We are a start-up that supplies sexing equipment to salmon hatcheries, and the first farms are waiting for units.
We need a machine that sorts live juvenile salmon by sex with image recognition, so that farms can raise the sexes apart.

1. It sorts 9,000 sedated fish an hour, of 20 to 100 g, loaded by hand by two standing operators. The sexes look alike from outside. The fish must go back unharmed, after no more than 20 s out of the water.
2. It delivers into four hatchery hoses of 102 mm bore: female, male, undecided and rejected.
3. We will bring out other sensor heads later. They weigh up to 7 kg, mount on an ISO 9409-1-31.5-4-M5 face and approach the fish from other angles.
4. With its doors shut it fits in 4.5 m by 2.4 m by 2.6 m high. It weighs no more than 900 kg dry, rolls by hand over a level floor, and then stands firm and level.
5. The site gives 400 V three-phase, of which it may draw 3,900 W, air at 6 bar, and fresh water at 3 bar in 22 mm pipe.
6. It stands in a wet freshwater hall and is hosed down daily: IP65. One person must be able to open the space under the fish for cleaning.
7. Guard openings follow ISO 13857. Both operators can reach an emergency stop.
8. We need 20 machines a year. This is a premium product, since a stop in season costs the farm more than a dearer part. Money for tooling is short, and wearing parts should come from catalogues.
9. The maker builds stainless process machines and servo axes in small batches. It has no press tools for sheet metal, and its passivation bath takes pieces up to 2 m.

# The design

**Time for each fish**

At 9,000 an hour a fish passes every 0.40 s. The sexes look alike from outside, so a camera alone can't decide. Ultrasound through the belly can, but it needs wet contact, a short sweep and a lift. One probe would have 0.40 s for all that and its return. Three probes on one bar have 1.2 s, so I scan in threes.

A flat belt would be cheap and easy to clean, but the fish would lie anyhow and the probes would have to search. I use 78 V-shaped cradles on two 08B chains, one every seven links, or 88.9 mm. At 244 mm long they take a 100 g fish, which measures about 210 mm. With 25-tooth sprockets at 47 rpm, 47 × 60 × 25 / 7 = 10,071 cradles pass an hour, so one in ten may stay empty. Three cradles then take 1.07 s.

On a level bed each nose stays where the hand left it. I tilt the whole bed 30° toward the front, so a fish slides to the cradle's near end as long as friction stays under about 0.45. That is tan 30° = 0.58, divided by the 1.27 by which the V's two flanks raise the pressure. The slope's side load goes into a rib on the near chain guide and a lip on the return guide, both HDPE.

An open stretch of 1.75 m gives the operators 19 whole cradles. With hood, cell and chute that puts the shafts 3,308 mm apart. The first cradle's fish rides 3.2 m at 0.25 m/s, about 13 s. Two nozzles mist the fish in the cell.

The drive gives 55 N m. Chains, cradles and fish weigh under 40 kg. On the slope they press on rails and guides with 0.87 + 0.50 = 1.37 times their weight. At a friction of 0.3 they pull 160 N, which at 50.7 mm is 8 N m. The rest is for starting and dirt. The tail shaft moves out 70 mm to take up 2% of chain wear.

**Carrying the probes**

A gantry over the belt would do for today's straight sweep, but its slides would hang in the spray and it couldn't turn a later head to another angle. I choose a six-axis arm that reaches 703 mm to the wrist centre, on a pedestal inside the cell. A bought arm would save engineering. This maker builds servo axes, though, and I want every joint sealed and the motors' leads inside, so we build the arm from bought motors, reducers, bearings and seals.

I estimate the moving links at 13, 8, 5 and 2 kg beyond the shoulder. Stretched level, with centres at 0.10, 0.37, 0.60 and 0.72 m and 7 kg on the flange at 0.785 m, the shoulder holds 9.81 × (1.3 + 3.0 + 3.0 + 1.4 + 5.5) = 139 N m. Its reducer is rated at 137 N m, 333 peak, and the motor gives 2.4 × 100 = 240 N m before losses. With today's tool of about 2.5 kg, centred some 0.1 m past the flange, the figure is near 107 N m.

- **Swing:** after following the belt for 0.7 s, the arm has 0.37 s to fall back three cradles, 0.267 m, against the moving belt. That takes 4 × 0.267 / 0.37² = 7.8 m/s², up to 26 rad/s² where the flange passes 0.3 m from the swing's axis. With an estimated 9 kg m², mostly the rotor seen through 100:1, the motor's peaks are about 234 N m at the output, close to its 240. Over the whole cycle their root mean square is about 138 N m. The 240 is the motor's rating at 4.2 A; its amplifier gives 13 A in peaks. The reducer carries only the links' share.
- **Elbow:** 51 N m with 7 kg, against 67.
- **Roll and bend:** 7 kg centred on the flange, 82 mm out, is 5.6 N m, against 13.5 and 15. These two joints allow its centre to lie 110 mm farther out.
- **Flange:** its 5.4 N m allows a 7 kg head's centre to lie 78 mm off the axis.

A crossed roller bearing in each reducer carries one side of the shoulder and elbow, and a ball bearing on a trunnion in the other cheek carries the second. At the shoulder's peak, two M12 foot bolts 170 mm from the other pair each take 333 / 0.17 / 2 = 980 N.

The six links are sand cast in A356, with 2.5 mm of stock where they are milled. Twenty sets a year don't pay for a die. The covers are sintered nylon for the same reason.

Each probe slides 24 mm on a ball bushing, with a second rod to stop it turning and a soft spring. I estimate 3 N on the fish at first touch and 4.5 N at the stop.

**Four ways out**

The fish drop into a chute that runs square to the belt, down the same 30° slope, so they leave lengthwise. Trapdoors in a row would make the machine longer. Three flaps in a tree serve four outlets. Each turns 42° at 400°/s, or 0.105 s of the 0.357 s between fish. A 100 g fish on the tip of the long flap loads its 2 N m air actuator with 1 N × 0.145 m = 0.15 N m. The outlet stubs are 100 mm across, for the 102 mm hoses.

**Hands, water and cables**

The guards have 8 mm slots and stand 46 mm off the side plates; ISO 13857 asks for 20 mm. Cradles must enter the hood, and so could a hand, so a hanging flap there stops the belt when it is pushed 4°. A pull cord runs behind the loading places, and the cell has a stop button and a locked door. All of them except the lock act on a two-channel relay that drops the drives and dumps the air.

Three pans close the bed's underside. Two screws, and under the cell a push-on drain hose, free a pan, which is drawn 28 mm up the slope, lowered and taken out at the tail. Pipe and cables keep to the rear rail or cross under this way, so that it stays open.

The arm's own leads run inside it. The probes' plugs are 28 mm across and the swing's cable tube has a 24 mm bore, so their cables go outside in a slit hose. Power, drives and computer sit in bought IP66 cabinets behind the belt, with the ultrasound units beside the cell, near the probes.

**Making and putting together**

Frame and sheet are 304, which suits fresh water. Tubes are sawn, and sheet is laser cut and folded or rolled, so no press tool is needed. At 1,560 a year the acetal cradle earns the one mould, with 3 mm walls and 1° of draft.

The cell frame is 1.94 m high and fits the bath. Stand and bed are 3.2 and 3.5 m long, so their seams are pickled with paste. The slotted guards, at 2.23 m, and the skirt under the front one, about as long, need it on their cut edges too. Stand, bed, cell and sorter are welded apart and bolted together on ten shimmed flanges. Then come shafts, cradles, chains, guards and hood. The arm is built on a bench, gets its tool, and is set on two pins. Glazing, cabinets and door follow, then the pans and the cable entry.

**Check against the brief**

- **Rate:** the belt meets it at 10,071 cradles an hour. Each operator must lay a fish every 0.8 s, and the arm must scan three in 1.07 s. Both are to be tested.
- **Sexing and unharmed fish:** to be tested, with the probe force and the fall into the chute, whose floor lies 287 mm below the shafts, square to the slope.
- **Time out of water:** about 15 s from cradle to outlet. That leaves 5 s for the hand and the hose, which is to be tested.
- **Four hoses:** met. Sorting at full rate is to be tested. The short flaps clear the island walls by only 0.4 mm, which is closer than welded sheet holds, so they must be made shorter and their stops set with care.
- **Later heads:** face met; the angles are to be tested in the cell with each head. 7 kg is missed at full stretch, where the shoulder holds 139 N m against a rating of 137, and more if the head's centre lies past the flange. Nearer in, the arm carries it. For each head the controller must limit the reach so that the shoulder holds no more than 137 N m; whether the head then still gets to every fish is to be worked out.
- **Size:** met, at 3.90 m with the chain fully taken up, 2.05 m and 2.315 m, within 4.5, 2.4 and 2.6 m.
- **Mass:** met by estimate, 700 to 800 kg against 900; the first machine is to be weighed. Six 200 kg castors would share 900 kg at 150 kg each, but if only four touch the floor they carry 225 kg, so rolling is to be tested. A stiff frame can even rest on three, so these castors must give way to ones rated for the heaviest share, which is then at least 900 / 3 = 300 kg and is to be worked out from the centre of mass. Ten screw feet level the machine.
- **Power:** met. Arm 2.0, belt 0.5 and 24 V supply 0.7 make 3.2 kW, of 3.9 allowed.
- **Air and water:** met. The long flap's 0.15 N m is under a tenth of what its actuator gives at 6 bar. The water inlet is 22 mm pipe, and a regulator brings the 3 bar down to the 0.5 that nozzles and chute need.
- **IP65:** to be tested as a whole. The valve block, gate sensors, water valve, geared motor, camera, line lamps, signal tower, door lock, hinge switch and the bus socket on the arm's base have no stated IP rating. Each must be bought to IP65 or better.
- **Cleaning:** to be tested. The pans come out with nothing else unbolted, but some of their screws face the main cabinet, about 140 mm away, so there is little room for hand and key. If one person can't work them there, they must become hand screws.
- **Guarding:** stops and 8 mm slots met, but ISO 13857 is missed in four places. The 11 mm slots in the sorter's back come within about 30 mm of the first flap's tip, where 100 mm is asked. A 14 mm slot in each tail cheek lies about 12 mm from the turning cradles, where 120 mm is asked. The guards' 22 mm hand holes let fingers reach the 10 mm driver holes in the side plates, with the chain 10 mm behind. The sorter is open underneath, so an arm can reach over the chute's walls to its flaps. The sorter's back must get 8 mm slots, for which 20 mm is enough, and the tail cheeks none; screwed-on strips must cover the driver holes, and a screwed-on floor with 8 mm drain slots must close the sorter, with plates over the 36 and 58 mm gaps under its side sheets. The valves' air tube and cable come in by the 58 mm gap, so its plate needs grommets for them. The model that follows has none of the changes I ask for here, and those to guards, short flaps, castors, unrated parts and the arm's zone and speed limits must be made before it is released. The belt's stopping distance after the hood flap is to be tested.
- **Wearing parts:** met in part. Chains, sprockets, bearings and belts come from catalogues; rails, cradles, wear rings and probe springs are made to our drawings. The springs must become a catalogue size; one as soft, for an 8 mm rod in an 11 mm pocket, is still to be found. Would the buyer accept the other three as spares kept in stock?
- **Cost:** not costed.

Two weak spots remain. The arm can reach the glazing, and only the controller's zone limits keep it off. From its full 288°/s, or 5.03 rad/s, the swing needs 5.03² / (2 × 26) = 0.49 rad to stop, which is 0.15 m at 0.3 m from its axis, but today's bar works about 0.1 m from the left pane. So the zones need a speed limit that falls toward the panes, both safety-rated, so that the arm always stops short of them; its stopping distance is to be measured with 7 kg, and the 1.07 s for three fish tested under that limit. The probe springs are 22 mm long at the stop and solid at about 17, which leaves little reserve, so the catalogue spring must be shorter when solid.

design.py (build123d, millimetres) builds the pieces and their assembly, and ends with product, the parts list, where each made piece names the folder of its shop programs. Its other words: bodies: what moves as one, the first standing still; joins: how the copies of a body hold; joints: a tree, each at 0 in the pose drawn; stops: copies that meet at the end of a range; couples: gears, screws, belts and cables; springs: their two ends; cables: drawn only; order: each copy with the way it comes from, and how far; show: about six seconds of the product at work; yearly: how many are made in a year; spec: the ratings, loads, sizes and flows of such a product; drives: what moves each axis; tools: tool points with their payload. Part 1 of 7:

FILE: design.py
import math
from bisect import bisect
from collections import defaultdict, namedtuple
from contextlib import contextmanager
from functools import cache
from itertools import accumulate, compress

from build123d import *


# Salmon sorter: a tilted cradle conveyor, a six-axis arm with three ultrasound probes in a glazed cell, and a chute with three gates.
# Each section gives its sizes, then its pieces, then how they go together. Screw holes are a hole series: screws() places
# the screws and notes their holes, and each piece drills its own with holes(). Machine screws are set with thread locker, except those
# through polycarbonate, which it would craze; those through an enclosure's wall get sealant; cut edges are deburred. None of these is drawn

# ---------------------------------------------------------------- modelling helpers

UP, DOWN, LEFT, RIGHT, FRONT, BACK = (0, 0, 1), (0, 0, -1), (-1, 0, 0), (1, 0, 0), (0, -1, 0), (0, 1, 0)
CUT, KEEP = Mode.SUBTRACT, Mode.INTERSECT
LOW = (Align.CENTER, Align.CENTER, Align.MIN)
FAR = 400  # a cut that runs out of the piece


def sin(degrees):
    return math.sin(math.radians(degrees))


def cos(degrees):
    return math.cos(math.radians(degrees))


def at(point, z=UP, x=None):
    """A place at a point, with its z along a direction."""
    return Location(Plane(point, x_dir=x or (BACK if abs(Vector(z).X) > 0.9 else RIGHT), z_dir=z))


def spot(place, *point):
    return (place * Pos(*point)).position


def way(place, direction):
    return (place * Pos(*direction)).position - place.position


def circle_of(place, pcd, count, start=0):
    return [place * Rot(0, 0, start + 360 * k / count) * Pos(pcd / 2, 0, 0) for k in range(count)]


def block(xs, ys, zs, mode=Mode.ADD, r=0, along=Axis.Z):
    """A box between limits; r rounds its edges along an axis."""
    lows, sizes = zip(*((min(s), abs(s[1] - s[0])) for s in (xs, ys, zs)))
    box = Solid.make_box(*sizes, Plane(lows))
    add(box.fillet(r, box.edges().filter_by(along)) if r else box, mode=mode)


def rod(d, z0, z1, place=Location(), mode=Mode.ADD):
    """A cylinder from z0 to z1 along the z of one place, or of several."""
    with Locations(*(place if isinstance(place, list) else [place])), Locations((0, 0, min(z0, z1))):
        Cylinder(d / 2, abs(z1 - z0), align=LOW, mode=mode)


def hexagon(across, z0, z1, place=Location(), mode=Mode.ADD):
    with BuildSketch(Plane(place).offset(z0)) as sketch:
        RegularPolygon(across / 2, 6, major_radius=False)
    extrude(sketch.sketch, amount=z1 - z0, mode=mode)


def outline(points):
    """A face through points (x, y); (x, y, r) rounds that corner."""
    face = Face(Wire.make_polygon([p[:2] for p in points]))
    for x, y, r in (p for p in points if len(p) > 2):
        face = face.fillet_2d(r, [face.vertices().sort_by_distance((x, y, 0))[0]])
    return face


def prism(face, z0, z1, plane=Plane.XY, mode=Mode.ADD):
    """A face, or an outline's points, drawn on a plane and extruded from z0 to z1."""
    face = outline(face) if isinstance(face, list) else face
    extrude(plane.offset(z0) * face, amount=z1 - z0, dir=plane.z_dir, mode=mode)


def turned(profile, place=Location(), mode=Mode.ADD):
    """Revolves points (diameter, z) about z; (diameter, z, r) rounds that corner."""
    section = Plane.XZ * outline([(p[0] / 2, *p[1:]) for p in profile])
    add(place * Solid.revolve(section, 360, Axis.Z), mode=mode)


def slots(places, length, width, mode=CUT, depth=10):
    """Round-ended slots along the x of each place, depth to each side of it."""
    with BuildSketch() as sketch:
        SlotOverall(length, width)
    tool = Solid.extrude(Pos(0, 0, -depth) * sketch.sketch.face(), (0, 0, 2 * depth))
    add([place * tool for place in places], mode=mode)


def folded(path, t):
    """Section of a bent sheet. The path is one face and the sheet lies to its left. Inside radius t, or a corner's third value."""
    points, sides = [Vector(p[:2]) for p in path], []
    aheads = [(b - a).normalized() for a, b in zip(points, points[1:])]
    lefts = [Vector(-a.Y, a.X) for a in aheads]
    for offset in (0, t):
        edges, last = [], points[0] + lefts[0] * offset
        for k in range(1, len(points) - 1):
            hand = math.copysign(1, aheads[k - 1].cross(aheads[k]).Z)
            r = (path[k][2] if len(path[k]) > 2 else t) + (t if hand > 0 else 0)
            centre = points[k] - aheads[k - 1] * r * math.tan(math.radians(aheads[k - 1].get_angle(aheads[k])) / 2) + lefts[k - 1] * hand * r
            a, b, c = (centre + n * (offset - hand * r) for n in (lefts[k - 1], (lefts[k - 1] + lefts[k]).normalized(), lefts[k]))
            edges += [Edge.make_line(last, a)] if (a - last).length > 1e-6 else []
            edges.append(Edge.make_three_point_arc(a, b, c))
            last = c
        sides += [*edges, Edge.make_line(last, points[-1] + lefts[-1] * offset)]
    return Face(Wire([*sides, *(Edge.make_line(points[k], points[k] + lefts[k] * t) for k in (0, -1))]))


def round_two(r0, r1, distance):
    """The face that a belt spans round two wheels, the second at distance along x."""
    s = (r0 - r1) / distance
    c = math.sqrt(1 - s * s)
    a, b, d, e = (r0 * s, r0 * c), (r0 * s, -r0 * c), (distance + r1 * s, -r1 * c), (distance + r1 * s, r1 * c)
    return Face(Wire([Edge.make_three_point_arc(a, (-r0, 0), b), Edge.make_line(b, d), Edge.make_three_point_arc(d, (distance + r1, 0), e), Edge.make_line(e, a)]))


def section(x, half, z0, z1, n):
    """A superellipse across x: half wide to each side, z0 to z1 high. n: 2 an ellipse, 5 nearly square."""
    edges = []
    for side in (1, -1):
        turns = [k * math.pi / 400 for k in range(401)]
        fine = [Vector(x, side * half * abs(math.sin(t)) ** (2 / n) * (0 < k < 400), (z0 + z1) / 2 + (z1 - z0) / 2 * side * math.copysign(abs(math.cos(t)) ** (2 / n), math.cos(t))) for k, t in enumerate(turns)]
        run = [0, *accumulate((b - a).length for a, b in zip(fine, fine[1:]))]
        marks = [(bisect(run, s := run[-1] * k / 16) - 1, s) for k in range(1, 16)]
        points = [fine[0], *(fine[i] + (fine[i + 1] - fine[i]) * ((s - run[i]) / (run[i + 1] - run[i])) for i, s in marks), fine[-1]]
        edges.append(Edge.make_spline(points, [Vector(0, side * w * run[-1] / 16, 0) for w in (1, -1)], parameters=list(range(17)), scale=False))
    return Wire(edges)


def evened(rows, count=22):
    """Rows at even steps, on curves that pass through the given ones and never overshoot them."""
    steps = [math.hypot(b[0] - a[0], max(abs(v - u) for u, v in zip(a[1:4], b[1:4]))) for a, b in zip(rows, rows[1:])]
    rates = [[(v - u) / h for u, v in zip(a, b)] for a, b, h in zip(rows, rows[1:], steps)]
    slopes = [rates[0], *([2 * p * q / (p + q) if p * q > 0 else 0 for p, q in zip(a, b)] for a, b in zip(rates, rates[1:])), rates[-1]]
    out = []
    for i in range(count):
        s, k = i * sum(steps) / (count - 1), 0
        while k < len(steps) - 1 and s > steps[k]:
            s, k = s - steps[k], k + 1
        t, h = s / steps[k], steps[k]
        out.append([(1 + 2 * t) * (1 - t) ** 2 * a + t * (1 - t) ** 2 * h * p + t * t * (3 - 2 * t) * b + t * t * (t - 1) * h * q for a, b, p, q in zip(rows[k], rows[k + 1], slopes[k], slopes[k + 1])])
    return out


@cache
def skin(rows, wall=0, crown=False, upright=False):
    """A smooth solid through rows (along, half width, low, high, n), or the room inside it. A crown closes it as a barrel
    with round shoulders about its last row. Upright: it runs along z, and high is toward the back, -x."""
    def slope(k, i):
        a, b = rows[max(k - 1, 0)], rows[min(k + 1, len(rows) - 1)]
        return min(math.hypot(1, (b[i] - a[i]) / (b[0] - a[0])), 1.6)
    laid = [(r[0], r[1] - wall * slope(k, 1), r[2] + wall * slope(k, 2), r[3] - wall * slope(k, 3), r[4]) for k, r in enumerate(rows)]
    x, half, low, high, n = laid[-1]
    for f in (0.3, 0.55, 0.75, 0.88, 0.95, 0.985, 0.997) if crown else ():
        radius = (high - low) / 2
        laid.append((x + f * radius, half * (1 - f ** n) ** (1 / n), low + radius * (1 - math.sqrt(1 - f * f)), high - radius * (1 - math.sqrt(1 - f * f)), n - (n - 2.8) * f * f))
    plane = Plane((0, 0, 0), x_dir=UP, z_dir=LEFT) if upright else Plane.XY
    return Solid.make_loft([plane * section(*row) for row in evened(laid, 28 if crown else 18)])


# ---------------------------------------------------------------- parts list and order of assembly

STEEL, ALUMINIUM, CASTING, ACETAL = "stainless steel 304", "aluminium 6061-T6", "aluminium A356", "acetal (POM)"
BRUSHED, ARM_WHITE = "stainless steel", "#d4d7da paint"
PIECES, PLACES, BODY_OF, HOLES, JOINS, JOINTS, STOPS, COUPLES, DRIVES, ORDER = {}, defaultdict(list), {}, defaultdict(dict), [], [], [], [], [], [[]]
PITCH = {2.5: 0.45, 3: 0.5, 4: 0.7, 5: 0.8, 6: 1, 8: 1.25, 10: 1.5, 12: 1.75, 16: 2, 20: 1.5, 24: 1.5}
CLEARANCE = {2.5: 2.9, 2.9: 3.2, 3: 3.4, 4: 4.5, 4.2: 4.6, 5: 5.5, 6: 6.6, 8: 9, 10: 11, 12: 13.5}
STANDARDS = {"Cap screw": "ISO4762 M", "Button screw": "ISO7380 M", "Hexagon bolt": "ISO4017 M", "Set screw": "ISO4026 M", "Tapping screw": "TAPPING "}
RIVET_NUT, NUT_MOUTH, NUT_STEP = {5: (7, 10), 6: (9, 12)}, 3.5, {}  # hole and length; depth at which its thread begins; when each wall gets its nuts
GLAZING_PLAY = 1.4  # polycarbonate grows 1 mm a metre more than its frame in 20 degrees
LARGE_WASHER = {4: (4.3, 12, 1), 6: (6.4, 18, 1.6)}  # ISO 7093: bore, outside, thickness
Bore = namedtuple("Bore", "place d depth tapped")  # it runs from its place down the place's z


def made(name, material=STEEL, finish=BRUSHED, **more):
    PIECES[name] = {"folder": name.lower().replace(" ", "_").replace("-", "_"), "material": material, "finish": finish, **more}
    return name


def bought(name, what, finish, grams=None, material=STEEL, **more):
    PIECES.setdefault(name, {"bought": what, "material": material, "finish": finish, **({"grams": grams} if grams else {}), **more})
    return name


def piece_of(copy):
    return copy.rpartition("-")[0]


def place_of(copy):
    return PLACES[piece_of(copy)][int(copy.rpartition("-")[2]) - 1]


def lay(piece, place, body="frame"):
    """Lists one copy of a piece and gives its name."""
    PLACES[piece].append(place)
    copy = f"{piece}-{len(PLACES[piece])}"
    BODY_OF[copy] = body
    return copy


def put(copies, source, travel=150, **more):
    """One step of the assembly."""
    step = {"put": [copies] if isinstance(copies, str) else list(copies), **more}
    ORDER[-1].append({**step, "from": [round(v, 5) for v in source], "travel": travel} if source else step)
    return copies


def join(how, copy, *others):
    JOINS.extend([copy, other, how] for other in others)


def fit(piece, place, source=None, travel=150, body="frame", **joins):
    """Lists a copy, puts it in from a direction and joins it: weld=[...], press=[...], glue=[...]."""
    copy = put(lay(piece, place, body), source, travel)
    for how, others in joins.items():
        join(how, copy, *others)
    return copy


@contextmanager
def group(name):
    """What is put inside is built aside first; it then goes in as @name."""
    ORDER.append([])
    yield
    steps = ORDER.pop()
    ORDER[-1].append({"group": name, "steps": steps})


def bore(copy, place, d, depth, tapped=False):
    """Notes a hole for a copy's piece; a bought piece lists the thread too."""
    own = place_of(copy).inverse() * place
    key = tuple(round(v, 2) + 0 for v in (*own.position, *way(own, UP), d))
    if tapped and key not in HOLES[piece_of(copy)] and "bought" in PIECES[piece_of(copy)]:
        thread(piece_of(copy), d, own.position, spot(own, 0, 0, -depth))
    HOLES[piece_of(copy)][key] = Bore(own, d, depth, tapped)


def thread(piece, d, start, end, male=False):
    PIECES[piece].setdefault("threads", []).append({"male": male, "d": d, "pitch": PITCH[d], "from": [round(v, 3) for v in start], "to": [round(v, 3) for v in end]})


def thin_walled(copies):
    """These are too thin for a thread: what is screwed to them gets rivet nuts, which are set at this point of the assembly."""
    NUT_STEP.update({copy: (ORDER[-1], len(ORDER[-1])) for copy in copies})


def rivet_nuts(d, places, wall):
    (hole, length), (steps, k), piece = RIVET_NUT[d], NUT_STEP[wall], f"Rivet nut M{d}"
    if piece not in PIECES:
        thread(bought(piece, f"knurled rivet nut M{d} with a flush head, stainless", BRUSHED), d, (0, 0, -NUT_MOUTH), (0, 0, -length))
    nuts = put([lay(piece, place, BODY_OF[wall]) for place in places], way(places[0], UP), length + 3)
    steps.insert(k, ORDER[-1].pop())
    join("crimp", wall, *nuts)
    for place in places:
        bore(wall, place, hole, length)


def screws(kind, d, length, places, through, into, grip=0, sink=0, path=None, strong=False, play=0):
    """Screws with their heads on places, through some copies into another (or one each), whose face lies grip below the head.
    Path: their way from the holes outward, if it is not in line. Strong: zinc-flake coated alloy steel, class 12.9 (button heads 10.9). Play widens the clearance holes."""
    name, what = f"{kind} {'M' * (d in PITCH)}{d}x{length}", f"{STANDARDS[kind]}{d}x{length}"
    piece = bought(f"Strong {name[0].lower()}{name[1:]}", what, "zinc steel", None, "alloy steel") if strong else bought(name, what, BRUSHED)
    targets = into if isinstance(into, list) else [into] * len(places)
    if targets[0] in NUT_STEP:
        rivet_nuts(d, [place * Pos(0, 0, -grip) for place in places], into)
    for place, into in zip(places, targets):
        for copy in through:
            bore(copy, place, round(CLEARANCE[d] + play + GLAZING_PLAY * ("folder" in PIECES[piece_of(copy)] and PIECES[piece_of(copy)]["material"] == "PC"), 1), length)
        if sink:
            bore(through[0], place * Pos(0, 0, FAR / 4), sink, FAR / 4)
        if kind == "Tapping screw":
            bore(into, place * Pos(0, 0, -grip), round(0.78 * d, 1), length - grip + 1)
        elif into not in NUT_STEP:
            bore(into, place * Pos(0, 0, -grip), d, length - grip + 2 * PITCH[d], True)
    copies = [lay(piece, place, BODY_OF[into]) for place in places]
    return put(copies, None, path=path) if path else put(copies, way(places[0], UP), length + 3)


def washered_screws(kind, d, length, places, sheet, into, t, play=0):
    """Screws with large washers through a sheet, t thick, whose face is at places."""
    size = round(d)
    washer = bought(f"Large washer M{size}", "large washer ISO7093 M{}, {} x {}, stainless".format(size, *LARGE_WASHER[size][1:]), BRUSHED)
    put([lay(washer, place, BODY_OF[sheet]) for place in places], way(places[0], UP), 5)
    screws(kind, d, length, [place * Pos(0, 0, LARGE_WASHER[size][2]) for place in places], [sheet], into, t + LARGE_WASHER[size][2], play=play)


def pane_screws(kind, d, length, places, pane, into):
    """Screws through a polycarbonate pane, whose face is at places. Each has a large washer: at 3 N m an M6 presses the pane with 12 MPa."""
    washered_screws(kind, d, length, places, pane, into, PANE_T)


def holes(piece):
    """Drills the piece's hole series."""
    for size in sorted({(hole.d, hole.depth) for hole in HOLES[piece].values()}):
        rod(size[0], -size[1], 0, [hole.place for hole in HOLES[piece].values() if (hole.d, hole.depth) == size], CUT)


def hinge(name, on, moves, place, limits=None, **more):
    """A hinge about a place's z."""
    JOINTS.append({"name": name, "type": "hinge", "on": on, "moves": moves, "at": place.position, "axis": way(place, UP), **({"range": list(limits)} if limits else {}), **more})


def copies(name, shape):
    return [shape.moved(place) for place in PLACES[name]]


# ---------------------------------------------------------------- standard screws and bearings

KEY_SIZE = {2.5: 2, 3: 2.5, 4: 3, 5: 4, 6: 5, 8: 6, 10: 8}
CAP_HEAD = {2.5: 4.5, 3: 5.5, 4: 7, 5: 8.5, 6: 10, 8: 13, 10: 16}
BUTTON_HEAD = {3: (5.7, 1.65, 2), 4: (7.6, 2.2, 2.5), 5: (9.5, 2.75, 3), 6: (10.5, 3.3, 4), 8: (14, 4.4, 5)}  # across, high, key
HEXAGON_HEAD = {6: (10, 4), 8: (13, 5.3), 10: (16, 6.4), 12: (18, 7.5)}
PAN_HEAD = {2.9: (5.6, 2.2), 4.2: (8, 3.05)}


def shank(d, length):
    return [(0, -length), (0.8 * d, -length), (d, 0.1 * d - length), (d, 0)]


def make_cap_screw(d, length):
    with BuildPart() as screw:
        turned([*shank(d, length), (CAP_HEAD[d], 0), (CAP_HEAD[d], d), (0, d)])
        hexagon(KEY_SIZE[d], 0.45 * d, d, mode=CUT)
    return screw.part


def make_button_screw(d, length):
    across, high, key = BUTTON_HEAD[d]
    with BuildPart() as screw:
        turned([*shank(d, length), (across, 0), (across, 0.15 * high), (0.85 * across, 0.55 * high), (0.45 * across, high), (0, high)])
        hexagon(key, 0.4 * high, high, mode=CUT)
    return screw.part


def make_hexagon_bolt(d, length):
    with BuildPart() as bolt:
        turned([*shank(d, length), (0, 0)])
        hexagon(HEXAGON_HEAD[d][0], 0, HEXAGON_HEAD[d][1])
    return bolt.part


def make_set_screw(d, length):
    with BuildPart() as screw:
        turned([*shank(d, length), (0, 0)])
        hexagon(d / 2, -d / 2, 0, mode=CUT)
    return screw.part


def make_tapping_screw(d, length):
    across, high = PAN_HEAD[d]
    with BuildPart() as screw:
        turned([*shank(d, length), (across, 0), (across, 0.6 * high), (0.6 * across, high), (0, high)])
    return screw.part


def washer(inside, outside, t):
    with BuildPart() as ring:
        rod(outside, 0, t)
        rod(inside, 0, t, mode=CUT)
    return ring.part


def make_large_washer(d):
    return washer(*LARGE_WASHER[d])


def dowel(d, length):  # ISO 2338
    with BuildPart() as pin:
        turned([(0, 0), (0.8 * d, 0), (d, 0.1 * d), (d, length - 0.1 * d), (0.8 * d, length), (0, length)])
    return pin.part


def make_rivet_nut(d):  # its thin head and the bulge behind the wall are left out
    hole, length = RIVET_NUT[d]
    with BuildPart() as nut:
        turned([(d + 0.3, 0), (hole, 0), (hole, -length), (d, -length), (d, -NUT_MOUTH), (d + 0.3, -NUT_MOUTH)])
    return nut.part


def bearing_ring(size, outer):
    """One ring of a sealed ball bearing (bore, outside, width), standing on z = 0; the outer ring takes in seals and balls, which run in the inner ring's groove."""
    inside, outside, width = size
    split, ball = inside + 0.35 * (outside - inside), (outside - inside) / 4
    with BuildPart() as ring:
        rod(outside if outer else split, 0, width)
        rod(split + 0.1 if outer else inside, 0, width, mode=CUT)
        with Locations((0, 0, width / 2)):
            Torus((inside + outside) / 4, ball / 2 + 0.05 * (not outer), mode=Mode.ADD if outer else CUT)
    return ring.part


def bearing(name, size, grams):
    what = "sealed thin section ball bearing {} x {} x {}".format(*size)
    return [bought(f"{name} {ring} ring", what, "bright steel", round(grams * share), "bearing steel") for ring, share in (("outer", 0.62), ("inner", 0.38))]


# ---------------------------------------------------------------- frame: sizes

TUBE, TUBE_WALL, BRACE, DOOR_TUBE = 50, 2.5, 45, 25
CELL_W, CELL_D, CELL_H, BASE_D_Y, MID_POST_Y, FLOOR_T, ROOF_T = 930, 1050, 2000, 750, 305, 3, 2
LEG_Z, FOOT_PLATE_T, LOW_Z, TOP_Z = 75, 15, 220, 840  # bottom of the legs; top of the low rails and of the stand
CELL_SILL_Z, CABINET_RAIL_Z, EYE_Z = 1290, 1725, 1264
REAR_POST_Z = 1212  # the rear posts end just over the cradles
STAND_Y, STAND_X, STAND_END, V_FEET = (885, 1235), -1488, -2228, (-1488, 0)
BAY = 1000
SADDLE_X = [-2100 + k * BAY for k in range(4)]
JOINT, JOINT_BOLTS, JOINT_PAD_T, JOINT_FLANGE_T, BED_JOINT_Y = (110, TUBE), 80, 12, 10, 1030  # stand, bed, cell and sorter are bolted together
JOINT_H = JOINT_PAD_T + JOINT_FLANGE_T
CABINET_LUG, LUG_OUT, LUG_Z = (70, 50, 12), 40, 575  # how far its bolt lies off the brace's middle, and how high
BACK_RAIL_Z = 995  # top of the frame that closes the cell under the bed
REAR_RAIL_X, REAR_END, REAR_TIE_Y = (-252, 680), 1955, (1425, 1790)  # the frame under the cabinets
CASTOR_H, CASTOR_D, CASTOR_W, CASTOR_TRAIL, CASTOR_PLATE, CASTOR_HOLES, CASTOR_PAD = 155, 125, 37, 38, (100, 85), (80, 60), (115, 100)
CASTORS = [(210, 25, 100), (724, 25, 96), (-1280, STAND_Y[0], 112), (-1280, STAND_Y[1], 172), (-72, REAR_TIE_Y[1], 70), (500, REAR_TIE_Y[1], 90)]  # x, y, swivel
FOOT_D, FOOT_M = 88, 16
PEDESTAL_XY, PEDESTAL_TOP, PEDESTAL_BODY, PEDESTAL_PLATE, PEDESTAL_FOOT = (600, 500), 750, (356, 300), (370, 314, 12), (490, 300, 8)
PEDESTAL_BOLTS, BEARER, BEARER_WEB = (440, 220), (60, 15), (34, 10)
SORTER_RAIL_Y, SORTER_RAIL_Z, SORTER_RAIL_END = (427, 815), 301, 1460
HALF = TUBE / 2
SIDES_X = (HALF, CELL_W - HALF)
FLOOR_Z = LOW_Z + FLOOR_T

# The bed is tilted toward the door, so that each fish slides against its cradle's near end. Its own x runs with the
# belt, its y up the slope from the near side plate, and its z from the shafts toward the fish.
TILT = 30
BED = Pos(0, 845, 971) * Rot(TILT, 0, 0)
ACROSS, OVER = way(BED, BACK), way(BED, UP)
BED_W, SIDE_T, SIDE_Z, SIDE_X, LEDGE = 269, 4, (-125, 54), (-2246, 1180), (40, 5)
CHAIN_PITCH, SPROCKET_TEETH, CRADLE_LINKS, CRADLES, CHAIN_H, CHAIN_W, ROLLER = 12.7, 25, 7, 78, 11.8, 14.5, (8.51, 7.75)  # 08B-1
CHAIN_R = CHAIN_PITCH / 2 / sin(180 / SPROCKET_TEETH)
RUN = (CRADLES * CRADLE_LINKS - SPROCKET_TEETH) / 2  # pitches between the shafts
CRADLE_H, TAIL_X = 48, -2184
HEAD_X = TAIL_X + RUN * CHAIN_PITCH
TAKE_UP, TAKE_UP_BOLTS, TAKE_UP_END, NUT_PAD = (-5, 70), (88, 188), 275, (24, 10)  # the tail shaft can be set 5 in and 70 out, which takes up 2% of the chains
JACK_X, JACK_Y, JACK_L = TAIL_X + TAKE_UP_END + 10, 6.5, 90
WEAR_RAIL, WEAR_X, WEAR_SCREW_X = (20, 16), (TAIL_X + 72, HEAD_X - 72), range(-1500, 1501, BAY // 2)
WEAR_Z = (CHAIN_R - CHAIN_H / 2 - WEAR_RAIL[1] / 2, -CHAIN_R - CHAIN_H / 2 - CRADLE_H - WEAR_RAIL[1] / 2)  # under the chains, and under the returning cradles
SPACER_X, SPACER_Z = (-1850, -1150, -450, 300, 1000), -10
SHAFT_D, BEARING_BOLTS, TAKE_UP_T, GEARMOTOR_Y, TORQUE_BUSH = 20, 90, 10, 315, (25, 40, 16)  # the torque arm's rubber bush: bore, outside, length
PIPE_D, PIPE_Y, PIPE_Z, SPRAY_AT, SPRAY_D, NOZZLE_Y, BRANCH_L, BRANCH_SINK = 22, 1193, 690, (80, 170), 16, (70, 190), 45, 5
SHEET, THIN = 2, 1.5
PAN_L, PAN_Y, PAN_Z, PAN_SCREW, DRAIN_AT, DRAIN_D = 830, (-3, BED_W + THIN), (-142, -127, -80), (330, -101), (250, 18), 32  # pans: underside, lip, flange
# For cleaning, a pan's two screws come out; it is drawn up the slope, lowered between the stand's rails and taken away toward the tail.
# Pipe and cables keep to the rear rail, or cross under that way. Drip plates bridge the saddles and lap the pans
PAN_DRAW, PAN_DROP, PAN_FOOT_Y, DRIP_L, CROSSING_Z = 28, 265, (896, 906), (BAY - PAN_L) / 2 + 10, 500
CABLE_RUN_Y, CABLE_HOLDER, CABLE_HOLDER_SLOT = 1193, (48, 30, 62), (52, 24)  # holder: long, wide, high
LANE_X, LANE, LANE_END, HEAD_X_END = 1215, 60, 130, 1267  # the sorter's chute: middle, half width, upper end; the end of the head's cover
COVER_POST_X, HEAD_TOP = (990, 1168), 124
GUARD_OUT, GUARD_WINDOW_X, GUARD_POST_Z = 46, (174, 508), -86  # the guards stand so far off the side plates; a post holds the one in the cell under its window

Section = namedtuple("Section", "size wall length mitres round")
TUBES = {}


def tube(name, length, size=TUBE, wall=TUBE_WALL, mitres=(0, 0), is_round=False):
    """A sawn length of tube or bar along z; a mitre lifts that end's +x side."""
    TUBES[name] = Section(size, wall, length, mitres, is_round)
    return made(name)


def make_tube(name):
    size, wall, length, mitres, is_round = TUBES[name]
    with BuildPart() as bar:
        with BuildSketch(Plane.XY.offset(-size)):
            for across_it, mode in ((size, Mode.ADD), (size - 2 * wall, CUT))[:2 if wall else 1]:
                Circle(across_it / 2, mode=mode) if is_round else RectangleRounded(across_it, across_it, 1.5 * wall if mode == Mode.ADD else 0.5 * wall, mode=mode)
        extrude(amount=length + 2 * size)
        for z, mitre, keep in ((0, mitres[0], Keep.TOP), (length, mitres[1], Keep.BOTTOM)):
            split(bisect_by=Plane((0, 0, z), z_dir=(-sin(mitre), 0, cos(mitre))), keep=keep)
        holes(name)
    return bar.part


def flat(piece, shape, t):
    """A flat piece on z = 0, from a face, an outline's points or (long, wide, corner radius) about the origin."""
    with BuildPart() as sheet:
        if isinstance(shape, tuple):
            block((-shape[0] / 2, shape[0] / 2), (-shape[1] / 2, shape[1] / 2), (0, t), r=shape[2])
        else:
            prism(shape, 0, t)
        holes(piece)
    return sheet.part


def far_side(place):
    """The like place on the bed's far side, turned half round about the bed's z."""
    own = BED.inverse() * place
    return BED * Pos(2 * own.position.X, BED_W, 0) * Rot(0, 0, 180) * own


# ---------------------------------------------------------------- frame: pieces

def make_foot_plate():
    return flat("Foot plate", (TUBE - 1, TUBE - 1, 4), FOOT_PLATE_T)


def make_end_cap():
    return flat("End cap", (TUBE - 1, TUBE - 1, 4), 2)


def make_small_end_cap():
    return flat("Small end cap", (DOOR_TUBE - 1, DOOR_TUBE - 1, 3.5), 2)


def make_nut_pad():
    return flat("Nut pad", (NUT_PAD[0], NUT_PAD[0], 4), NUT_PAD[1])


def make_joint_pad():
    return flat("Joint pad", (*JOINT, 4), JOINT_PAD_T)


def make_joint_flange():
    return flat("Joint flange", (*JOINT, 4), JOINT_FLANGE_T)


def make_cabinet_lug():
    long, wide, t = CABINET_LUG
    return flat("Cabinet lug", [(20 - long, -wide / 2), (20, -wide / 2, 6), (20, wide / 2, 6), (20 - long, wide / 2)], t)


def make_castor_pad():
    return flat("Castor pad", (*CASTOR_PAD, 6), LOW_Z - TUBE - CASTOR_H)


def make_cell_floor():
    return flat("Cell floor", (CELL_W, BASE_D_Y, 4), FLOOR_T)


def make_pedestal_bearer():
    return flat("Pedestal bearer", (CELL_W - 2 * TUBE, BEARER[0], 0), BEARER[1])


def make_bearer_web():
    return flat("Bearer web", (CELL_W - 2 * TUBE, BEARER_WEB[0], 0), BEARER_WEB[1])


def make_pedestal_top():
    return flat("Pedestal top", (*PEDESTAL_PLATE[:2], 4), PEDESTAL_PLATE[2])


def make_pedestal_foot():
    return flat("Pedestal foot", (*PEDESTAL_FOOT[:2], 8), PEDESTAL_FOOT[2])


PEDESTAL_H = PEDESTAL_TOP - PEDESTAL_PLATE[2] - FLOOR_Z - PEDESTAL_FOOT[2]


def make_pedestal_front_panel():
    return flat("Pedestal front panel", (PEDESTAL_BODY[0] - 2 * TUBE, PEDESTAL_H - TUBE, 0), 2)


def make_pedestal_side_panel():
    return flat("Pedestal side panel", (PEDESTAL_BODY[1] - 2 * TUBE, PEDESTAL_H - TUBE, 0), 2)


def make_saddle():  # carries the bed at its tilt
    seat = [spot(BED, 0, y, SIDE_Z[0] + z) for y, z in ((BED_W + 14, 22), (BED_W, 22), (BED_W, 0), (0, 0), (0, 22), (-14, 22))]
    joint = BED_JOINT_Y - STAND_Y[0]
    with BuildPart() as saddle:
        prism([(HALF - 10, 0), (CABLE_RUN_Y - CABLE_HOLDER[1] / 2 - 8 - STAND_Y[0], 0), *[(p.Y - STAND_Y[0], p.Z - TOP_Z) for p in seat]], 0, 5)
        block((joint - HALF - 1, joint + HALF + 1), (0, JOINT_H), (0, 5), CUT)
    return saddle.part


def grommet(hole, lip, wall):
    """It lines a hole in a wall that lies from z = 0 up."""
    with BuildPart() as ring:
        turned([(hole - 4, -2), (lip, -2), (lip, 0), (hole, 0), (hole, wall), (lip, wall), (lip, wall + 2), (hole - 4, wall + 2)])
    return ring.part


def cable_bush(hole, length):
    """A rubber sleeve, squeezed into a hole that runs from z = 0 down."""
    with BuildPart() as bush:
        turned([(hole - 2, -length), (hole + 0.5, -length), (hole + 0.5, 0), (hole + 3, 0), (hole + 3, 1), (hole - 2, 1)])
    return bush.part


def make_cable_holder():
    long, wide, high = CABLE_HOLDER
    with BuildPart() as holder:
        block((-long / 2, long / 2), (-wide / 2, STAND_Y[1] - CABLE_RUN_Y + wide / 2), (0, 4), r=4)  # its foot reaches onto the rear top rail
        block((-6, 6), (-wide / 2, wide / 2), (0, high))
        slots([at((0, 0, high / 2 + 1), RIGHT, UP)], *CABLE_HOLDER_SLOT)
        holes("Cable holder")
    return holder.part


def make_side_plate(hand):
    low, top = SIDE_Z
    with BuildPart() as side:
        prism([(SIDE_X[0], -85, 6), (TAIL_X + 30, low, 6), (SIDE_X[1], low, 6), (SIDE_X[1], top + 12, 6), (HEAD_X - 41, top + 12), (HEAD_X - 53, top), (SIDE_X[0], top, 6)], 0, SIDE_T, Plane.XZ.offset(-SIDE_T))
        slots([at((x, 0, 0), FRONT) for x in (TAIL_X - 38, HEAD_X + 48)], 120, SHAFT_D + 4)  # the shafts go in from the ends
        slots([at((sum(WEAR_X) / 2 + x, 0, z), FRONT) for x in WEAR_SCREW_X if x for z in WEAR_Z], 16, CLEARANCE[4.2])  # the rails grow with heat
        holes(f"{hand} side plate")
    return side.part


LEDGE_X = (-2236, CELL_W + 5)


def make_ledge(hand):
    return flat(f"{hand} ledge", (LEDGE_X[1] - LEDGE_X[0], LEDGE[0], 0), LEDGE[1])


def make_jack_lug():
    return flat("Jack lug", (24, 2 * JACK_Y, 0), 10)


def make_belly_pan():  # shuts the return run in and catches the water
    (near, far), (under, lip, flange) = PAN_Y, PAN_Z
    rail_screw = (sum(WEAR_X) / 2 - SADDLE_X[0]) % (BAY / 2)
    with BuildPart() as pan:
        prism(folded([(near, lip), (near, under), (far, under), (far, flange)], THIN), -PAN_L / 2, PAN_L / 2, Plane.YZ)
        slots([at((rail_screw, far, WEAR_Z[1]), BACK)], 24, 12)  # clear of the wear rail's screw
        rod(DRAIN_D - 3, under, under + THIN, Pos(*DRAIN_AT), CUT)
        holes("Belly pan")
    return pan.part


def make_belly_pan_end():  # its foot stands on the stand's front rail
    (near, far), (under, lip, _) = PAN_Y, PAN_Z
    foot = [tuple(spot(BED.inverse(), 0, y, TOP_Z))[1:] for y in PAN_FOOT_Y]
    return flat("Belly pan end", [(near - 10, lip), *foot, (near, under - 2), (40, under), (far, under), (far, lip)], THIN)


def make_drip_plate():
    return flat("Drip plate", (DRIP_L, BED_W - 2 * SIDE_T, 0), THIN)


def make_head_pan():  # closes the bed's underside as far as the chute
    start, end, mouth, far = SADDLE_X[-1] + 2.5, HEAD_X_END - SHEET - 1, LANE_X - LANE + 2, BED_W - SHEET
    return flat("Head pan", [(start, 0), (mouth, 0), (mouth, LANE_END - 2, 6), (end, LANE_END - 2), (end, far), (start, far)], SHEET)


def make_pipe_hanger():
    with BuildPart() as hanger:
        prism([(-16, -20, 12), (16, -20, 12), (16, TOP_Z - TUBE - PIPE_Z), (-16, TOP_Z - TUBE - PIPE_Z)], 0, 4)
        rod(PIPE_D + 0.4, 0, 4, mode=CUT)
    return hanger.part


def make_spray_post():
    with BuildPart() as post:
        prism([(-16, SIDE_Z[1] - SPRAY_AT[1]), (16, SIDE_Z[1] - SPRAY_AT[1]), (16, 16, 10), (-16, 16, 10)], 0, 4)
        rod(SPRAY_D + 0.4, 0, 4, mode=CUT)
    return post.part


def make_spray_cap():
    with BuildPart() as cap:
        Cylinder(SPRAY_D / 2 - 0.5, 2, align=LOW)
    return cap.part


def make_spray_branch():  # its end is hollowed to lie on the water pipe
    with BuildPart() as branch:
        rod(SPRAY_D, -BRANCH_SINK, BRANCH_L)
        rod(SPRAY_D - 3, -BRANCH_SINK, BRANCH_L, mode=CUT)
        rod(PIPE_D, -SPRAY_D, SPRAY_D, at((0, 0, -PIPE_D / 2), RIGHT), CUT)
    return branch.part


def make_levelling_foot():
    with BuildPart() as foot:
        turned([(0, 0), (FOOT_D, 0), (FOOT_D, 11, 4), (30, 15), (FOOT_M, 18), (FOOT_M, 110), (0, 110)])
        hexagon(24, 22, 42)
    return foot.part


def make_castor_plate():
    with BuildPart() as top:
        block((-CASTOR_PLATE[0] / 2, CASTOR_PLATE[0] / 2), (-CASTOR_PLATE[1] / 2, CASTOR_PLATE[1] / 2), (-3, 0), r=7.5)
        turned([(0, -3), (46, -3), (58, -8), (12, -8), (12, -17), (18, -17), (12, -20), (0, -20)])  # ball race and king pin
        holes("Castor plate")
    return top.part


def make_castor_fork():
    axle = CASTOR_D / 2 - CASTOR_H
    with BuildPart() as fork:
        prism([(32, -14), (-32, -14), (-CASTOR_TRAIL - 16, axle - 14, 12), (-CASTOR_TRAIL + 8, axle - 14, 12), (32, -28)], -25, 25, Plane.XZ)
        block((-FAR, FAR), (-22, 22), (-FAR, -17), CUT, 4.5, Axis.X)
        turned([(0, -14), (64, -14), (58, -8), (0, -8)])
        rod(12.2, -20, 0, mode=CUT)
        place = at((-CASTOR_TRAIL, 0, axle), BACK)
        rod(10, -33, 33, place)
        hexagon(16, 25, 31.5, place)
        hexagon(16, -31.5, -25, place)
    return fork.part


def make_castor_wheel():
    half = CASTOR_W / 2
    with BuildPart() as wheel:
        turned([(10.2, -21.8), (22, -21.8), (24, -8), (88, -8), (95, -half), (CASTOR_D, -half, 6), (CASTOR_D, half, 6), (95, half), (88, 8), (24, 8), (22, 21.8), (10.2, 21.8)], at((-CASTOR_TRAIL, 0, CASTOR_D / 2 - CASTOR_H), BACK))
    return wheel.part


# ---------------------------------------------------------------- frame: stand, bed and cell, each welded (TIG) by itself
# Cell and sorter are passivated in the bath. Stand and bed are too long for it: their seams are pickled with paste.

def upright(piece, x, y, z, source=UP, travel=60, **joins):
    return fit(piece, Pos(x, y, z), source, travel, **joins)


def along_x(piece, x, y, z, source=UP, travel=60, **joins):
    return fit(piece, at((x, y, z), RIGHT), source, travel, **joins)


def along_y(piece, x, y, z, source=UP, travel=60, **joins):
    return fit(piece, at((x, y, z), BACK), source, travel, **joins)


def cap(member, end):
    """Welds a tube's end shut."""
    place = place_of(member) * (Pos(0, 0, TUBES[piece_of(member)].length) if end else Rot(180, 0, 0))
    return fit(made("End cap" if TUBES[piece_of(member)].size == TUBE else "Small end cap"), place, way(place, UP), 10, BODY_OF[member], weld=[member])


foot_plates, castor_pads, unbolted = [], {}, []


def foot_under(leg):
    foot_plates.append(fit(made("Foot plate"), place_of(leg) * Pos(0, 0, -FOOT_PLATE_T), DOWN, 20, weld=[leg]))
    return leg


def short_leg(x, y, rail):
    return foot_under(upright(tube("Short leg", LOW_Z - TUBE - LEG_Z), x, y, LEG_Z, DOWN, 30, weld=[rail]))


def castor_pad(castor, rail):
    castor_pads[castor] = fit(made("Castor pad"), Pos(*castor[:2], CASTOR_H), DOWN, 30, weld=[rail])


def joint_pad(member, place):
    """The tapped half of a bolted joint between two weldments."""
    return fit(made("Joint pad"), place, way(place, UP), 20, weld=[member])


def joint_flange(member, pad):
    """The other half, on a member of the weldment that comes later."""
    unbolted.append((fit(made("Joint flange"), place_of(pad) * Pos(0, 0, JOINT_PAD_T), way(place_of(pad), DOWN), 25, weld=[member]), pad))


def bolt_on(weldment, source, travel):
    """Sets a weldment on its pads; shims between pad and flange level it."""
    put(f"@{weldment}", source, travel)
    while unbolted:
        flange, pad = unbolted.pop(0)
        screws("Hexagon bolt", 10, 20, circle_of(place_of(flange) * Pos(0, 0, JOINT_FLANGE_T), JOINT_BOLTS, 2), [flange], pad, JOINT_FLANGE_T)


rail_z, inner_w = LOW_Z - HALF, CELL_W - 2 * TUBE
low_rails, top_rails, low_ties, rise = [], [], [], TOP_Z - TUBE - LOW_Z
stand_gap = STAND_Y[1] - STAND_Y[0] - TUBE
for y, name in zip(STAND_Y, ("Front top rail", "Rear top rail")):
    low = along_x(tube("Low rail", CELL_W - STAND_X), STAND_X, y, rail_z, weld=low_ties)
    low_ties = low_ties or [along_y(tube("Stand tie", stand_gap), x, y + HALF, rail_z, weld=[low]) for x in (STAND_X + HALF, *SIDES_X)]
    for x in (STAND_X + HALF,) if y == STAND_Y[0] else (STAND_X + HALF, *SIDES_X):
        short_leg(x, y, low)
    struts = [upright(tube("Stand post", rise), SIDES_X[1], y, LOW_Z, weld=[low])]
    for x in V_FEET:  # each V: one brace stands on the rail, the other butts on it
        lean = BRACE / 2 * sin(45)
        struts.append(fit(tube("Rising brace", rise / sin(45), BRACE, mitres=(45, 45)), at((x + 2 * lean, y, LOW_Z), (1, 0, 1), (1, 0, -1)), UP, 60, weld=[low]))
        struts.append(fit(tube("Falling brace", (rise - lean) / sin(45), BRACE, mitres=(0, -45)), at((x + lean, y, LOW_Z + lean), (-1, 0, 1), (1, 0, 1)), (-1, 0, 1), 60, weld=struts[-1:]))
    top_rails.append(along_x(tube(name, CELL_W - STAND_END), STAND_END, y, TOP_Z - HALF, weld=struts))
    low_rails.append(low)
    for member in (low, top_rails[-1]):
        cap(member, 0), cap(member, 1)
cabinet_lugs = []
for brace, hand in zip(struts[-2:], (1, -1)):
    out, along = Vector(-hand * sin(45), 0, sin(45)), (LUG_Z - place_of(brace).position.Z) / sin(45) - LUG_OUT
    cabinet_lugs.append(fit(made("Cabinet lug"), at(spot(place_of(brace), 0, 0, along) + out * LUG_OUT + (0, BRACE / 2, 0), BACK, out), BACK, 20, weld=[brace]))
top_ties = {x: along_y("Stand tie", x, STAND_Y[0] + HALF, TOP_Z - HALF, weld=top_rails) for x in SADDLE_X}
hangers = [fit(made("Pipe hanger"), at((x - 2, PIPE_Y, PIPE_Z), RIGHT), DOWN, 30, weld=[top_ties[x]]) for x in SADDLE_X[2:]]
water_pipe = along_x(tube("Water pipe", 1180, PIPE_D, 1.5, is_round=True), -236, PIPE_Y, PIPE_Z, LEFT, 1200, weld=hangers)
BRANCH_AT = at((SPRAY_AT[0], PIPE_Y, PIPE_Z - PIPE_D / 2), DOWN)  # to the spray bar
spray_branch = fit(made("Spray branch"), BRANCH_AT, DOWN, 20, weld=[water_pipe])
bore(water_pipe, BRANCH_AT, 12, 6)

rear_rails = [along_y(tube("Rear rail", REAR_END - STAND_Y[1] - HALF), x, STAND_Y[1] + HALF, rail_z, BACK, weld=low_rails[1:]) for x in REAR_RAIL_X]
rear_ties = [along_x(tube("Rear tie", REAR_RAIL_X[1] - REAR_RAIL_X[0] - TUBE), REAR_RAIL_X[0] + HALF, y, rail_z, weld=rear_rails) for y in REAR_TIE_Y]
for x, rail in zip(REAR_RAIL_X, rear_rails):
    short_leg(x, REAR_END - HALF, rail)
    cap(rail, 1)
for castor, rail in zip(CASTORS[2:], (*low_rails, rear_ties[1], rear_ties[1])):
    castor_pad(castor, rail)
bed_pads = [joint_pad(top_ties[x], Pos(x, BED_JOINT_Y, TOP_Z)) for x in SADDLE_X]
link_pads = [joint_pad(low_rails[0], at((x, STAND_Y[0] - HALF, rail_z), FRONT)) for x in SIDES_X]
stay_pads = []
for x in SIDES_X:  # the cell's back reaches over the conveyor and stands on the stand
    stay = upright(tube("Cell stay", CELL_SILL_Z - JOINT_H - TOP_Z), x, STAND_Y[1], TOP_Z, BACK, weld=top_rails[1:])
    stay_pads.append(joint_pad(stay, Pos(x, STAND_Y[1], CELL_SILL_Z - JOINT_H)))

with group("bed"):
    near_side = fit(made("Near side plate"), BED)
    saddles = [fit(made("Saddle"), at((x - 2.5, STAND_Y[0], TOP_Z), RIGHT), -OVER, 30, weld=[near_side]) for x in SADDLE_X]
    for saddle, pad in zip(saddles, bed_pads):
        joint_flange(saddle, pad)
    spacers = [fit(tube("Bed spacer", BED_W - 2 * SIDE_T, 30, 2, is_round=True), BED * at((x, SIDE_T, SPACER_Z), BACK), OVER, 100, weld=[near_side]) for x in SPACER_X]
    far_side_plate = fit(made("Far side plate"), BED * Pos(0, BED_W - SIDE_T, 0), OVER, 200, weld=saddles + spacers)
    sides = (near_side, far_side_plate)
    for x, saddle, hand in (*zip(SADDLE_X, saddles, (1, 1, 1)), *zip(SADDLE_X[1:], saddles[1:], (-1, -1, -1))):
        fit(made("Drip plate"), BED * Pos(x + hand * DRIP_L / 2, BED_W / 2, SIDE_Z[0]), OVER, 60, weld=[saddle, *sides])
    fit(made("Head pan"), BED * Pos(0, 0, SIDE_Z[0] - SHEET), -OVER, 20, weld=sides)
    ledges = [fit(made(name), BED * Pos(sum(LEDGE_X) / 2, y, SIDE_Z[1] - LEDGE[1]), OVER, 30, weld=[side])
              for name, y, side in (("Near ledge", -LEDGE[0] / 2, near_side), ("Far ledge", BED_W + LEDGE[0] / 2, far_side_plate))]
    jack_lugs = [fit(made("Jack lug"), BED * at((JACK_X, y, 0), RIGHT, UP), ACROSS * hand, 30, weld=[side]) for y, hand, side in ((-JACK_Y, -1, near_side), (BED_W + JACK_Y, 1, far_side_plate))]
    nut_pads = {}  # inside the side plates for the take-up bolts, outside for the head bearings
    for side, out, inner, outer in ((near_side, FRONT, SIDE_T, -NUT_PAD[1]), (far_side_plate, BACK, BED_W - SIDE_T, BED_W + NUT_PAD[1])):
        for end, faces, hand in (("tail", [(TAIL_X + x, inner, 0) for x in TAKE_UP_BOLTS], -1), ("head", [(HEAD_X, outer, z) for z in (BEARING_BOLTS / 2, -BEARING_BOLTS / 2)], 1)):
            nut_pads[end, side] = [fit(made("Nut pad"), BED * at(face, out) * Pos(0, 0, -NUT_PAD[1]), way(BED, out) * hand, 15, weld=[side]) for face in faces]
    cover_posts = [fit(tube("Cover post", HEAD_TOP - 2 - 10, 14, 0, is_round=True), BED * Pos(x, -7, 10), OVER, 60, weld=[near_side]) for x in COVER_POST_X]
    guard_post = fit(tube("Guard post", GUARD_OUT - SHEET, 14, 0, is_round=True), BED * at((sum(GUARD_WINDOW_X) / 2, 0, GUARD_POST_Z), FRONT), -ACROSS, 20, weld=[near_side])
    motor_post = fit(tube("Gearmotor post", GEARMOTOR_Y - BED_W + TORQUE_BUSH[2], TORQUE_BUSH[0], 0, is_round=True), BED * at((SPACER_X[-1], BED_W, SPACER_Z), BACK), ACROSS, 30, weld=[far_side_plate])
    spray_posts = [fit(made("Spray post"), BED * at((SPRAY_AT[0], y, SPRAY_AT[1]), FRONT), OVER, 30, weld=[ledge]) for y, ledge in zip((-14, BED_W + 18), ledges)]
    SPRAY_Y = (-40, BED_W + 24)
    spray_bar = fit(tube("Spray bar", SPRAY_Y[1] - SPRAY_Y[0], SPRAY_D, 3, is_round=True), BED * at((SPRAY_AT[0], SPRAY_Y[0], SPRAY_AT[1]), BACK), ACROSS, 360, weld=spray_posts)
    fit(made("Spray cap"), place_of(spray_bar) * Pos(0, 0, TUBES["Spray bar"].length), ACROSS, 10, weld=[spray_bar])
bolt_on("bed", UP, 450)

with group("cell"):
    legs, base_rails, base_sides = {}, [], []
    for y in (HALF, BASE_D_Y - HALF):
        legs[SIDES_X[0], y] = foot_under(upright(tube("Cell leg", LOW_Z - LEG_Z), SIDES_X[0], y, LEG_Z, weld=base_sides[:1]))
        base_rails.append(along_x(tube("Base rail", inner_w), TUBE, y, rail_z, weld=[legs[SIDES_X[0], y]]))
        legs[SIDES_X[1], y] = foot_under(upright("Cell leg", SIDES_X[1], y, LEG_Z, weld=[base_rails[-1], *base_sides[1:]]))
        if not base_sides:
            base_sides = [along_y(tube("Base side", BASE_D_Y - 2 * TUBE), x, TUBE, rail_z, weld=[legs[x, y]]) for x in SIDES_X]
    for castor in CASTORS[:2]:
        castor_pad(castor, base_rails[0])
    bearers = [fit(made("Pedestal bearer"), Pos(CELL_W / 2, PEDESTAL_XY[1] + side * PEDESTAL_BOLTS[1] / 2, LOW_Z - BEARER[1]), UP, 30, weld=base_sides) for side in (-1, 1)]
    for bearer in bearers:
        fit(made("Bearer web"), place_of(bearer) * at((0, BEARER_WEB[1] / 2, -BEARER_WEB[0] / 2), FRONT), DOWN, 30, weld=[bearer, *base_sides])
    links = [along_y(tube("Stand link", STAND_Y[0] - HALF - JOINT_H - BASE_D_Y), x, BASE_D_Y, rail_z, weld=[legs[x, BASE_D_Y - HALF]]) for x in SIDES_X]
    for link, pad in zip(links, link_pads):
        joint_flange(link, pad)
    floor = fit(made("Cell floor"), Pos(CELL_W / 2, BASE_D_Y / 2, LOW_Z), UP, 30, weld=[*base_rails, *base_sides])
    front_posts = [upright(tube(f"{hand} front post", CELL_H - FLOOR_Z), x, HALF, FLOOR_Z, weld=[floor]) for hand, x in zip(("Left", "Right"), SIDES_X)]
    mid_posts = [upright(tube(f"{hand} middle post", CELL_H - TUBE - FLOOR_Z), x, MID_POST_Y, FLOOR_Z, weld=[floor]) for hand, x in zip(("Left", "Right"), SIDES_X)]
    reach = CELL_D - TUBE - MID_POST_Y - HALF
    sills = [along_y(tube(f"{hand} sill", reach), x, MID_POST_Y + HALF, CELL_SILL_Z + HALF, BACK, weld=[post]) for hand, x, post in zip(("Left", "Right"), SIDES_X, mid_posts)]
    cabinet_rail = along_y(tube("Cabinet rail", reach), SIDES_X[1], MID_POST_Y + HALF, CABINET_RAIL_Z, BACK, weld=mid_posts[1:])
    roof_sides = [along_y(tube(f"{hand} roof rail", CELL_D - 2 * TUBE), x, TUBE, CELL_H - HALF, weld=posts) for hand, x, *posts in zip(("Left", "Right"), SIDES_X, front_posts, mid_posts)]
    rear_posts = [upright(tube(f"{hand} rear post", CELL_H - REAR_POST_Z), x, CELL_D - HALF, REAR_POST_Z, BACK, weld=rails) for hand, x, rails in zip(("Left", "Right"), SIDES_X, ([sills[0], roof_sides[0]], [sills[1], roof_sides[1], cabinet_rail]))]
    along_x(tube("Front roof rail", inner_w), TUBE, HALF, CELL_H - HALF, weld=front_posts)
    along_x(tube("Rear roof rail", inner_w), TUBE, CELL_D - HALF, CELL_H - HALF, weld=rear_posts)
    rear_sill = along_x(tube("Rear sill", inner_w), TUBE, CELL_D - HALF, CELL_SILL_Z + HALF, BACK, weld=rear_posts)
    for post in rear_posts:
        cap(post, 0)
    for x, post, pad in zip(SIDES_X, rear_posts, stay_pads):
        stay_arm = along_y(tube("Stay arm", STAND_Y[1] + HALF - CELL_D), x, CELL_D, CELL_SILL_Z + HALF, weld=[post])
        cap(stay_arm, 1)
        joint_flange(stay_arm, pad)
    packer = upright(tube("Sorter packer", SORTER_RAIL_Z - HALF - FLOOR_Z), SIDES_X[1], BASE_D_Y - HALF, FLOOR_Z, weld=[floor])
    sorter_bearer = along_y(tube("Sorter bearer", SORTER_RAIL_Y[1] - MID_POST_Y), SIDES_X[1], MID_POST_Y + HALF, SORTER_RAIL_Z, weld=[mid_posts[1], packer])
    cap(sorter_bearer, 1)
    sorter_pads = [joint_pad(sorter_bearer, at((CELL_W, y, SORTER_RAIL_Z), RIGHT)) for y in SORTER_RAIL_Y]
    CORNER_X, CORNER_Y = (DOOR_TUBE / 2, CELL_W - DOOR_TUBE / 2), BASE_D_Y + DOOR_TUBE / 2  # posts that carry the panes' rear edges
    corner_posts = [upright(tube(f"{hand} corner post", CELL_SILL_Z - z, DOOR_TUBE), x, CORNER_Y, z, out, 60, weld=ends)
                    for hand, x, z, out, ends in (("Left", CORNER_X[0], LOW_Z, LEFT, [links[0], sills[0]]), ("Right", CORNER_X[1], SORTER_RAIL_Z + HALF, RIGHT, [sorter_bearer, sills[1]]))]
    back_rails = [along_x(tube("Back rail", CELL_W - 2 * DOOR_TUBE, DOOR_TUBE), DOOR_TUBE, CORNER_Y, z, BACK, 120, weld=ends)
                  for z, ends in ((LOW_Z + DOOR_TUBE / 2, [corner_posts[0], *links]), (BACK_RAIL_Z - DOOR_TUBE / 2, corner_posts))]
    cap(back_rails[0], 1)
bolt_on("cell", FRONT, 600)

with group("pedestal"):
    (px, py), (wide, deep), sole = PEDESTAL_XY, PEDESTAL_BODY, FLOOR_Z + PEDESTAL_FOOT[2]
    pedestal_foot = fit(made("Pedestal foot"), Pos(px, py, FLOOR_Z))
    corners = {(i, j): upright(tube("Pedestal post", PEDESTAL_H), px + i * (wide / 2 - HALF), py + j * (deep / 2 - HALF), sole, weld=[pedestal_foot]) for i in (-1, 1) for j in (-1, 1)}
    crown_z, panel_z, rails = sole + PEDESTAL_H - HALF, sole + (PEDESTAL_H - TUBE) / 2, []
    for k in (-1, 1):
        pair = [corners[-1, k], corners[1, k]]
        rails.append(along_x(tube("Pedestal front rail", wide - 2 * TUBE), px - wide / 2 + TUBE, py + k * (deep / 2 - HALF), crown_z, weld=pair))
        fit(made("Pedestal front panel"), at((px, py + k * (deep / 2 - 12), panel_z), (0, k, 0)), (0, k, 0), 30, weld=pair)
        pair = [corners[k, -1], corners[k, 1]]
        rails.append(along_y(tube("Pedestal side rail", deep - 2 * TUBE), px + k * (wide / 2 - HALF), py - deep / 2 + TUBE, crown_z, weld=pair))
        fit(made("Pedestal side panel"), at((px + k * (wide / 2 - 12), py, panel_z), (k, 0, 0)), (k, 0, 0), 30, weld=pair)
    pedestal_top = fit(made("Pedestal top"), Pos(px, py, sole + PEDESTAL_H), UP, 30, weld=rails)


# ---------------------------------------------------------------- sorter

SORTER_Y, SORTER_TOP, SORTER_X, SORTER_BEVEL, SORTER_NOTCH, SORTER_HEM = (400, 840), -68, (937, 1477, 1523), 36, (1484, 523), 384
OUTLET_PITCH, OUTLET_Y, OUTLET_Z, STUB_D, STUB_L, STUB_DIP = 133, 415, 430, 100, 88, 10
CHUTE_Z, CHUTE_H = -287, 96  # the chute's floor lies parallel to the bed
CHUTE = BED * Pos(LANE_X, 0, CHUTE_Z)
CHUTE_END = (OUTLET_Y + SHEET - CHUTE.position.Y) / cos(TILT)
OUTER_WALL = [(262, -700), (262, -580), (178, -450), (178, -360), (LANE, -200), (LANE, LANE_END), (1, LANE_END)]
INNER_WALL = [(1, -262), (88, -390), (88, -450), (4, -580), (4, -700)]
GATES, GATE_SWING, FLAP_H, ACTUATOR_SHAFT = (("first", 0, -245, 145), ("left", -OUTLET_PITCH, -520, 108), ("right", OUTLET_PITCH, -520, 108)), 21, 86, 8
WINDOW, HATCH, PANE_T = ((990, 1452), (-508, -174)), ((1075, 1290), (-160, -78)), 5
FLAP_HUB, FUNNEL_Y, FUNNEL_IN, FUNNEL_H = 26, -586, 32, 50  # each lane narrows to its outlet's width at the floor
TRAY_Z, TRAY_BEVEL, RAIL_START = (270, 348), 45, CELL_W + JOINT_H
GATE_SHAFT_L, GATE_PIN, GATE_PIN_Z, FLAP_Z = 32, (3, 24), 22, SHEET + 3  # a cross pin drives each flap
COLLAR_Z, FLUSH_AT = (SIDE_Z[0] - SHEET - 1 - CHUTE_Z, SORTER_TOP - 2 - CHUTE_Z), at((0, LANE_END + SHEET, CHUTE_H + 20), BACK)  # the collar's top under the bed and beside it
SPACER_L, AIR_BRACKET = OUTLET_Y - SORTER_Y[0] - THIN, THIN
AIR_AT, AIR_BODY, AIR_SCREW_Y, AIR_COIL, AIR_SWITCH = at((CELL_W + SPACER_L, STAND_Y[1], 520), RIGHT), (55, 30, 24), 45, 60, 75  # body: half its length; filter from its middle; ports from its back
OUTLETS = [LANE_X + (k - 1.5) * OUTLET_PITCH for k in range(4)]


def roof_of_sorter(y, drop=0):
    """Height of the sorter's sloping top at y, or of a plane drop under it."""
    return BED.position.Z + (y - BED.position.Y) * math.tan(math.radians(TILT)) + (SORTER_TOP - drop) / cos(TILT)


def make_outlet_wall():
    with BuildPart() as wall:
        block((OUTLETS[0] - 74, OUTLETS[-1] + 68), (0, SHEET), (SORTER_RAIL_Z + HALF, 570), r=4, along=Axis.Y)
        rod(STUB_D - 4, -5, 5, [at((x, 0, OUTLET_Z), BACK) for x in OUTLETS], CUT)
    return wall.part


def make_chute_floor():
    half = [(x + 6, y) for x, y in OUTER_WALL[1:-2]]
    half = [(half[0][0], CHUTE_END), *half, (LANE + 6, OUTER_WALL[-1][1] + 6, 4)]
    return flat("Chute floor", [*half, *[(-p[0], *p[1:]) for p in half[::-1]]], SHEET)


def chute_wall(path, hand):
    """Stands on the chute's floor; its lower end is cut to lie on the outlet wall."""
    points = [(hand * x, y) for x, y in path]
    with BuildPart() as wall:
        prism(folded(points[::-hand], SHEET), 0, CHUTE_H)
        split(bisect_by=Plane((0, CHUTE_END, 0), z_dir=(0, cos(TILT), -sin(TILT))), keep=Keep.TOP)
    return wall.part


def make_left_chute_wall():
    return chute_wall(OUTER_WALL, -1)


def make_right_chute_wall():
    return chute_wall(OUTER_WALL, 1)


def make_left_island_wall():
    return chute_wall([(x + SHEET, y) for x, y in INNER_WALL][::-1], -1)


def make_right_island_wall():
    return chute_wall([(x + SHEET, y) for x, y in INNER_WALL][::-1], 1)


def make_chute_divider():
    start = GATES[1][2] - 14
    return flat("Chute divider", [(start, 0), (start, CHUTE_H, 6), (CHUTE_END + CHUTE_H * math.tan(math.radians(TILT)), CHUTE_H), (CHUTE_END, 0)], SHEET)
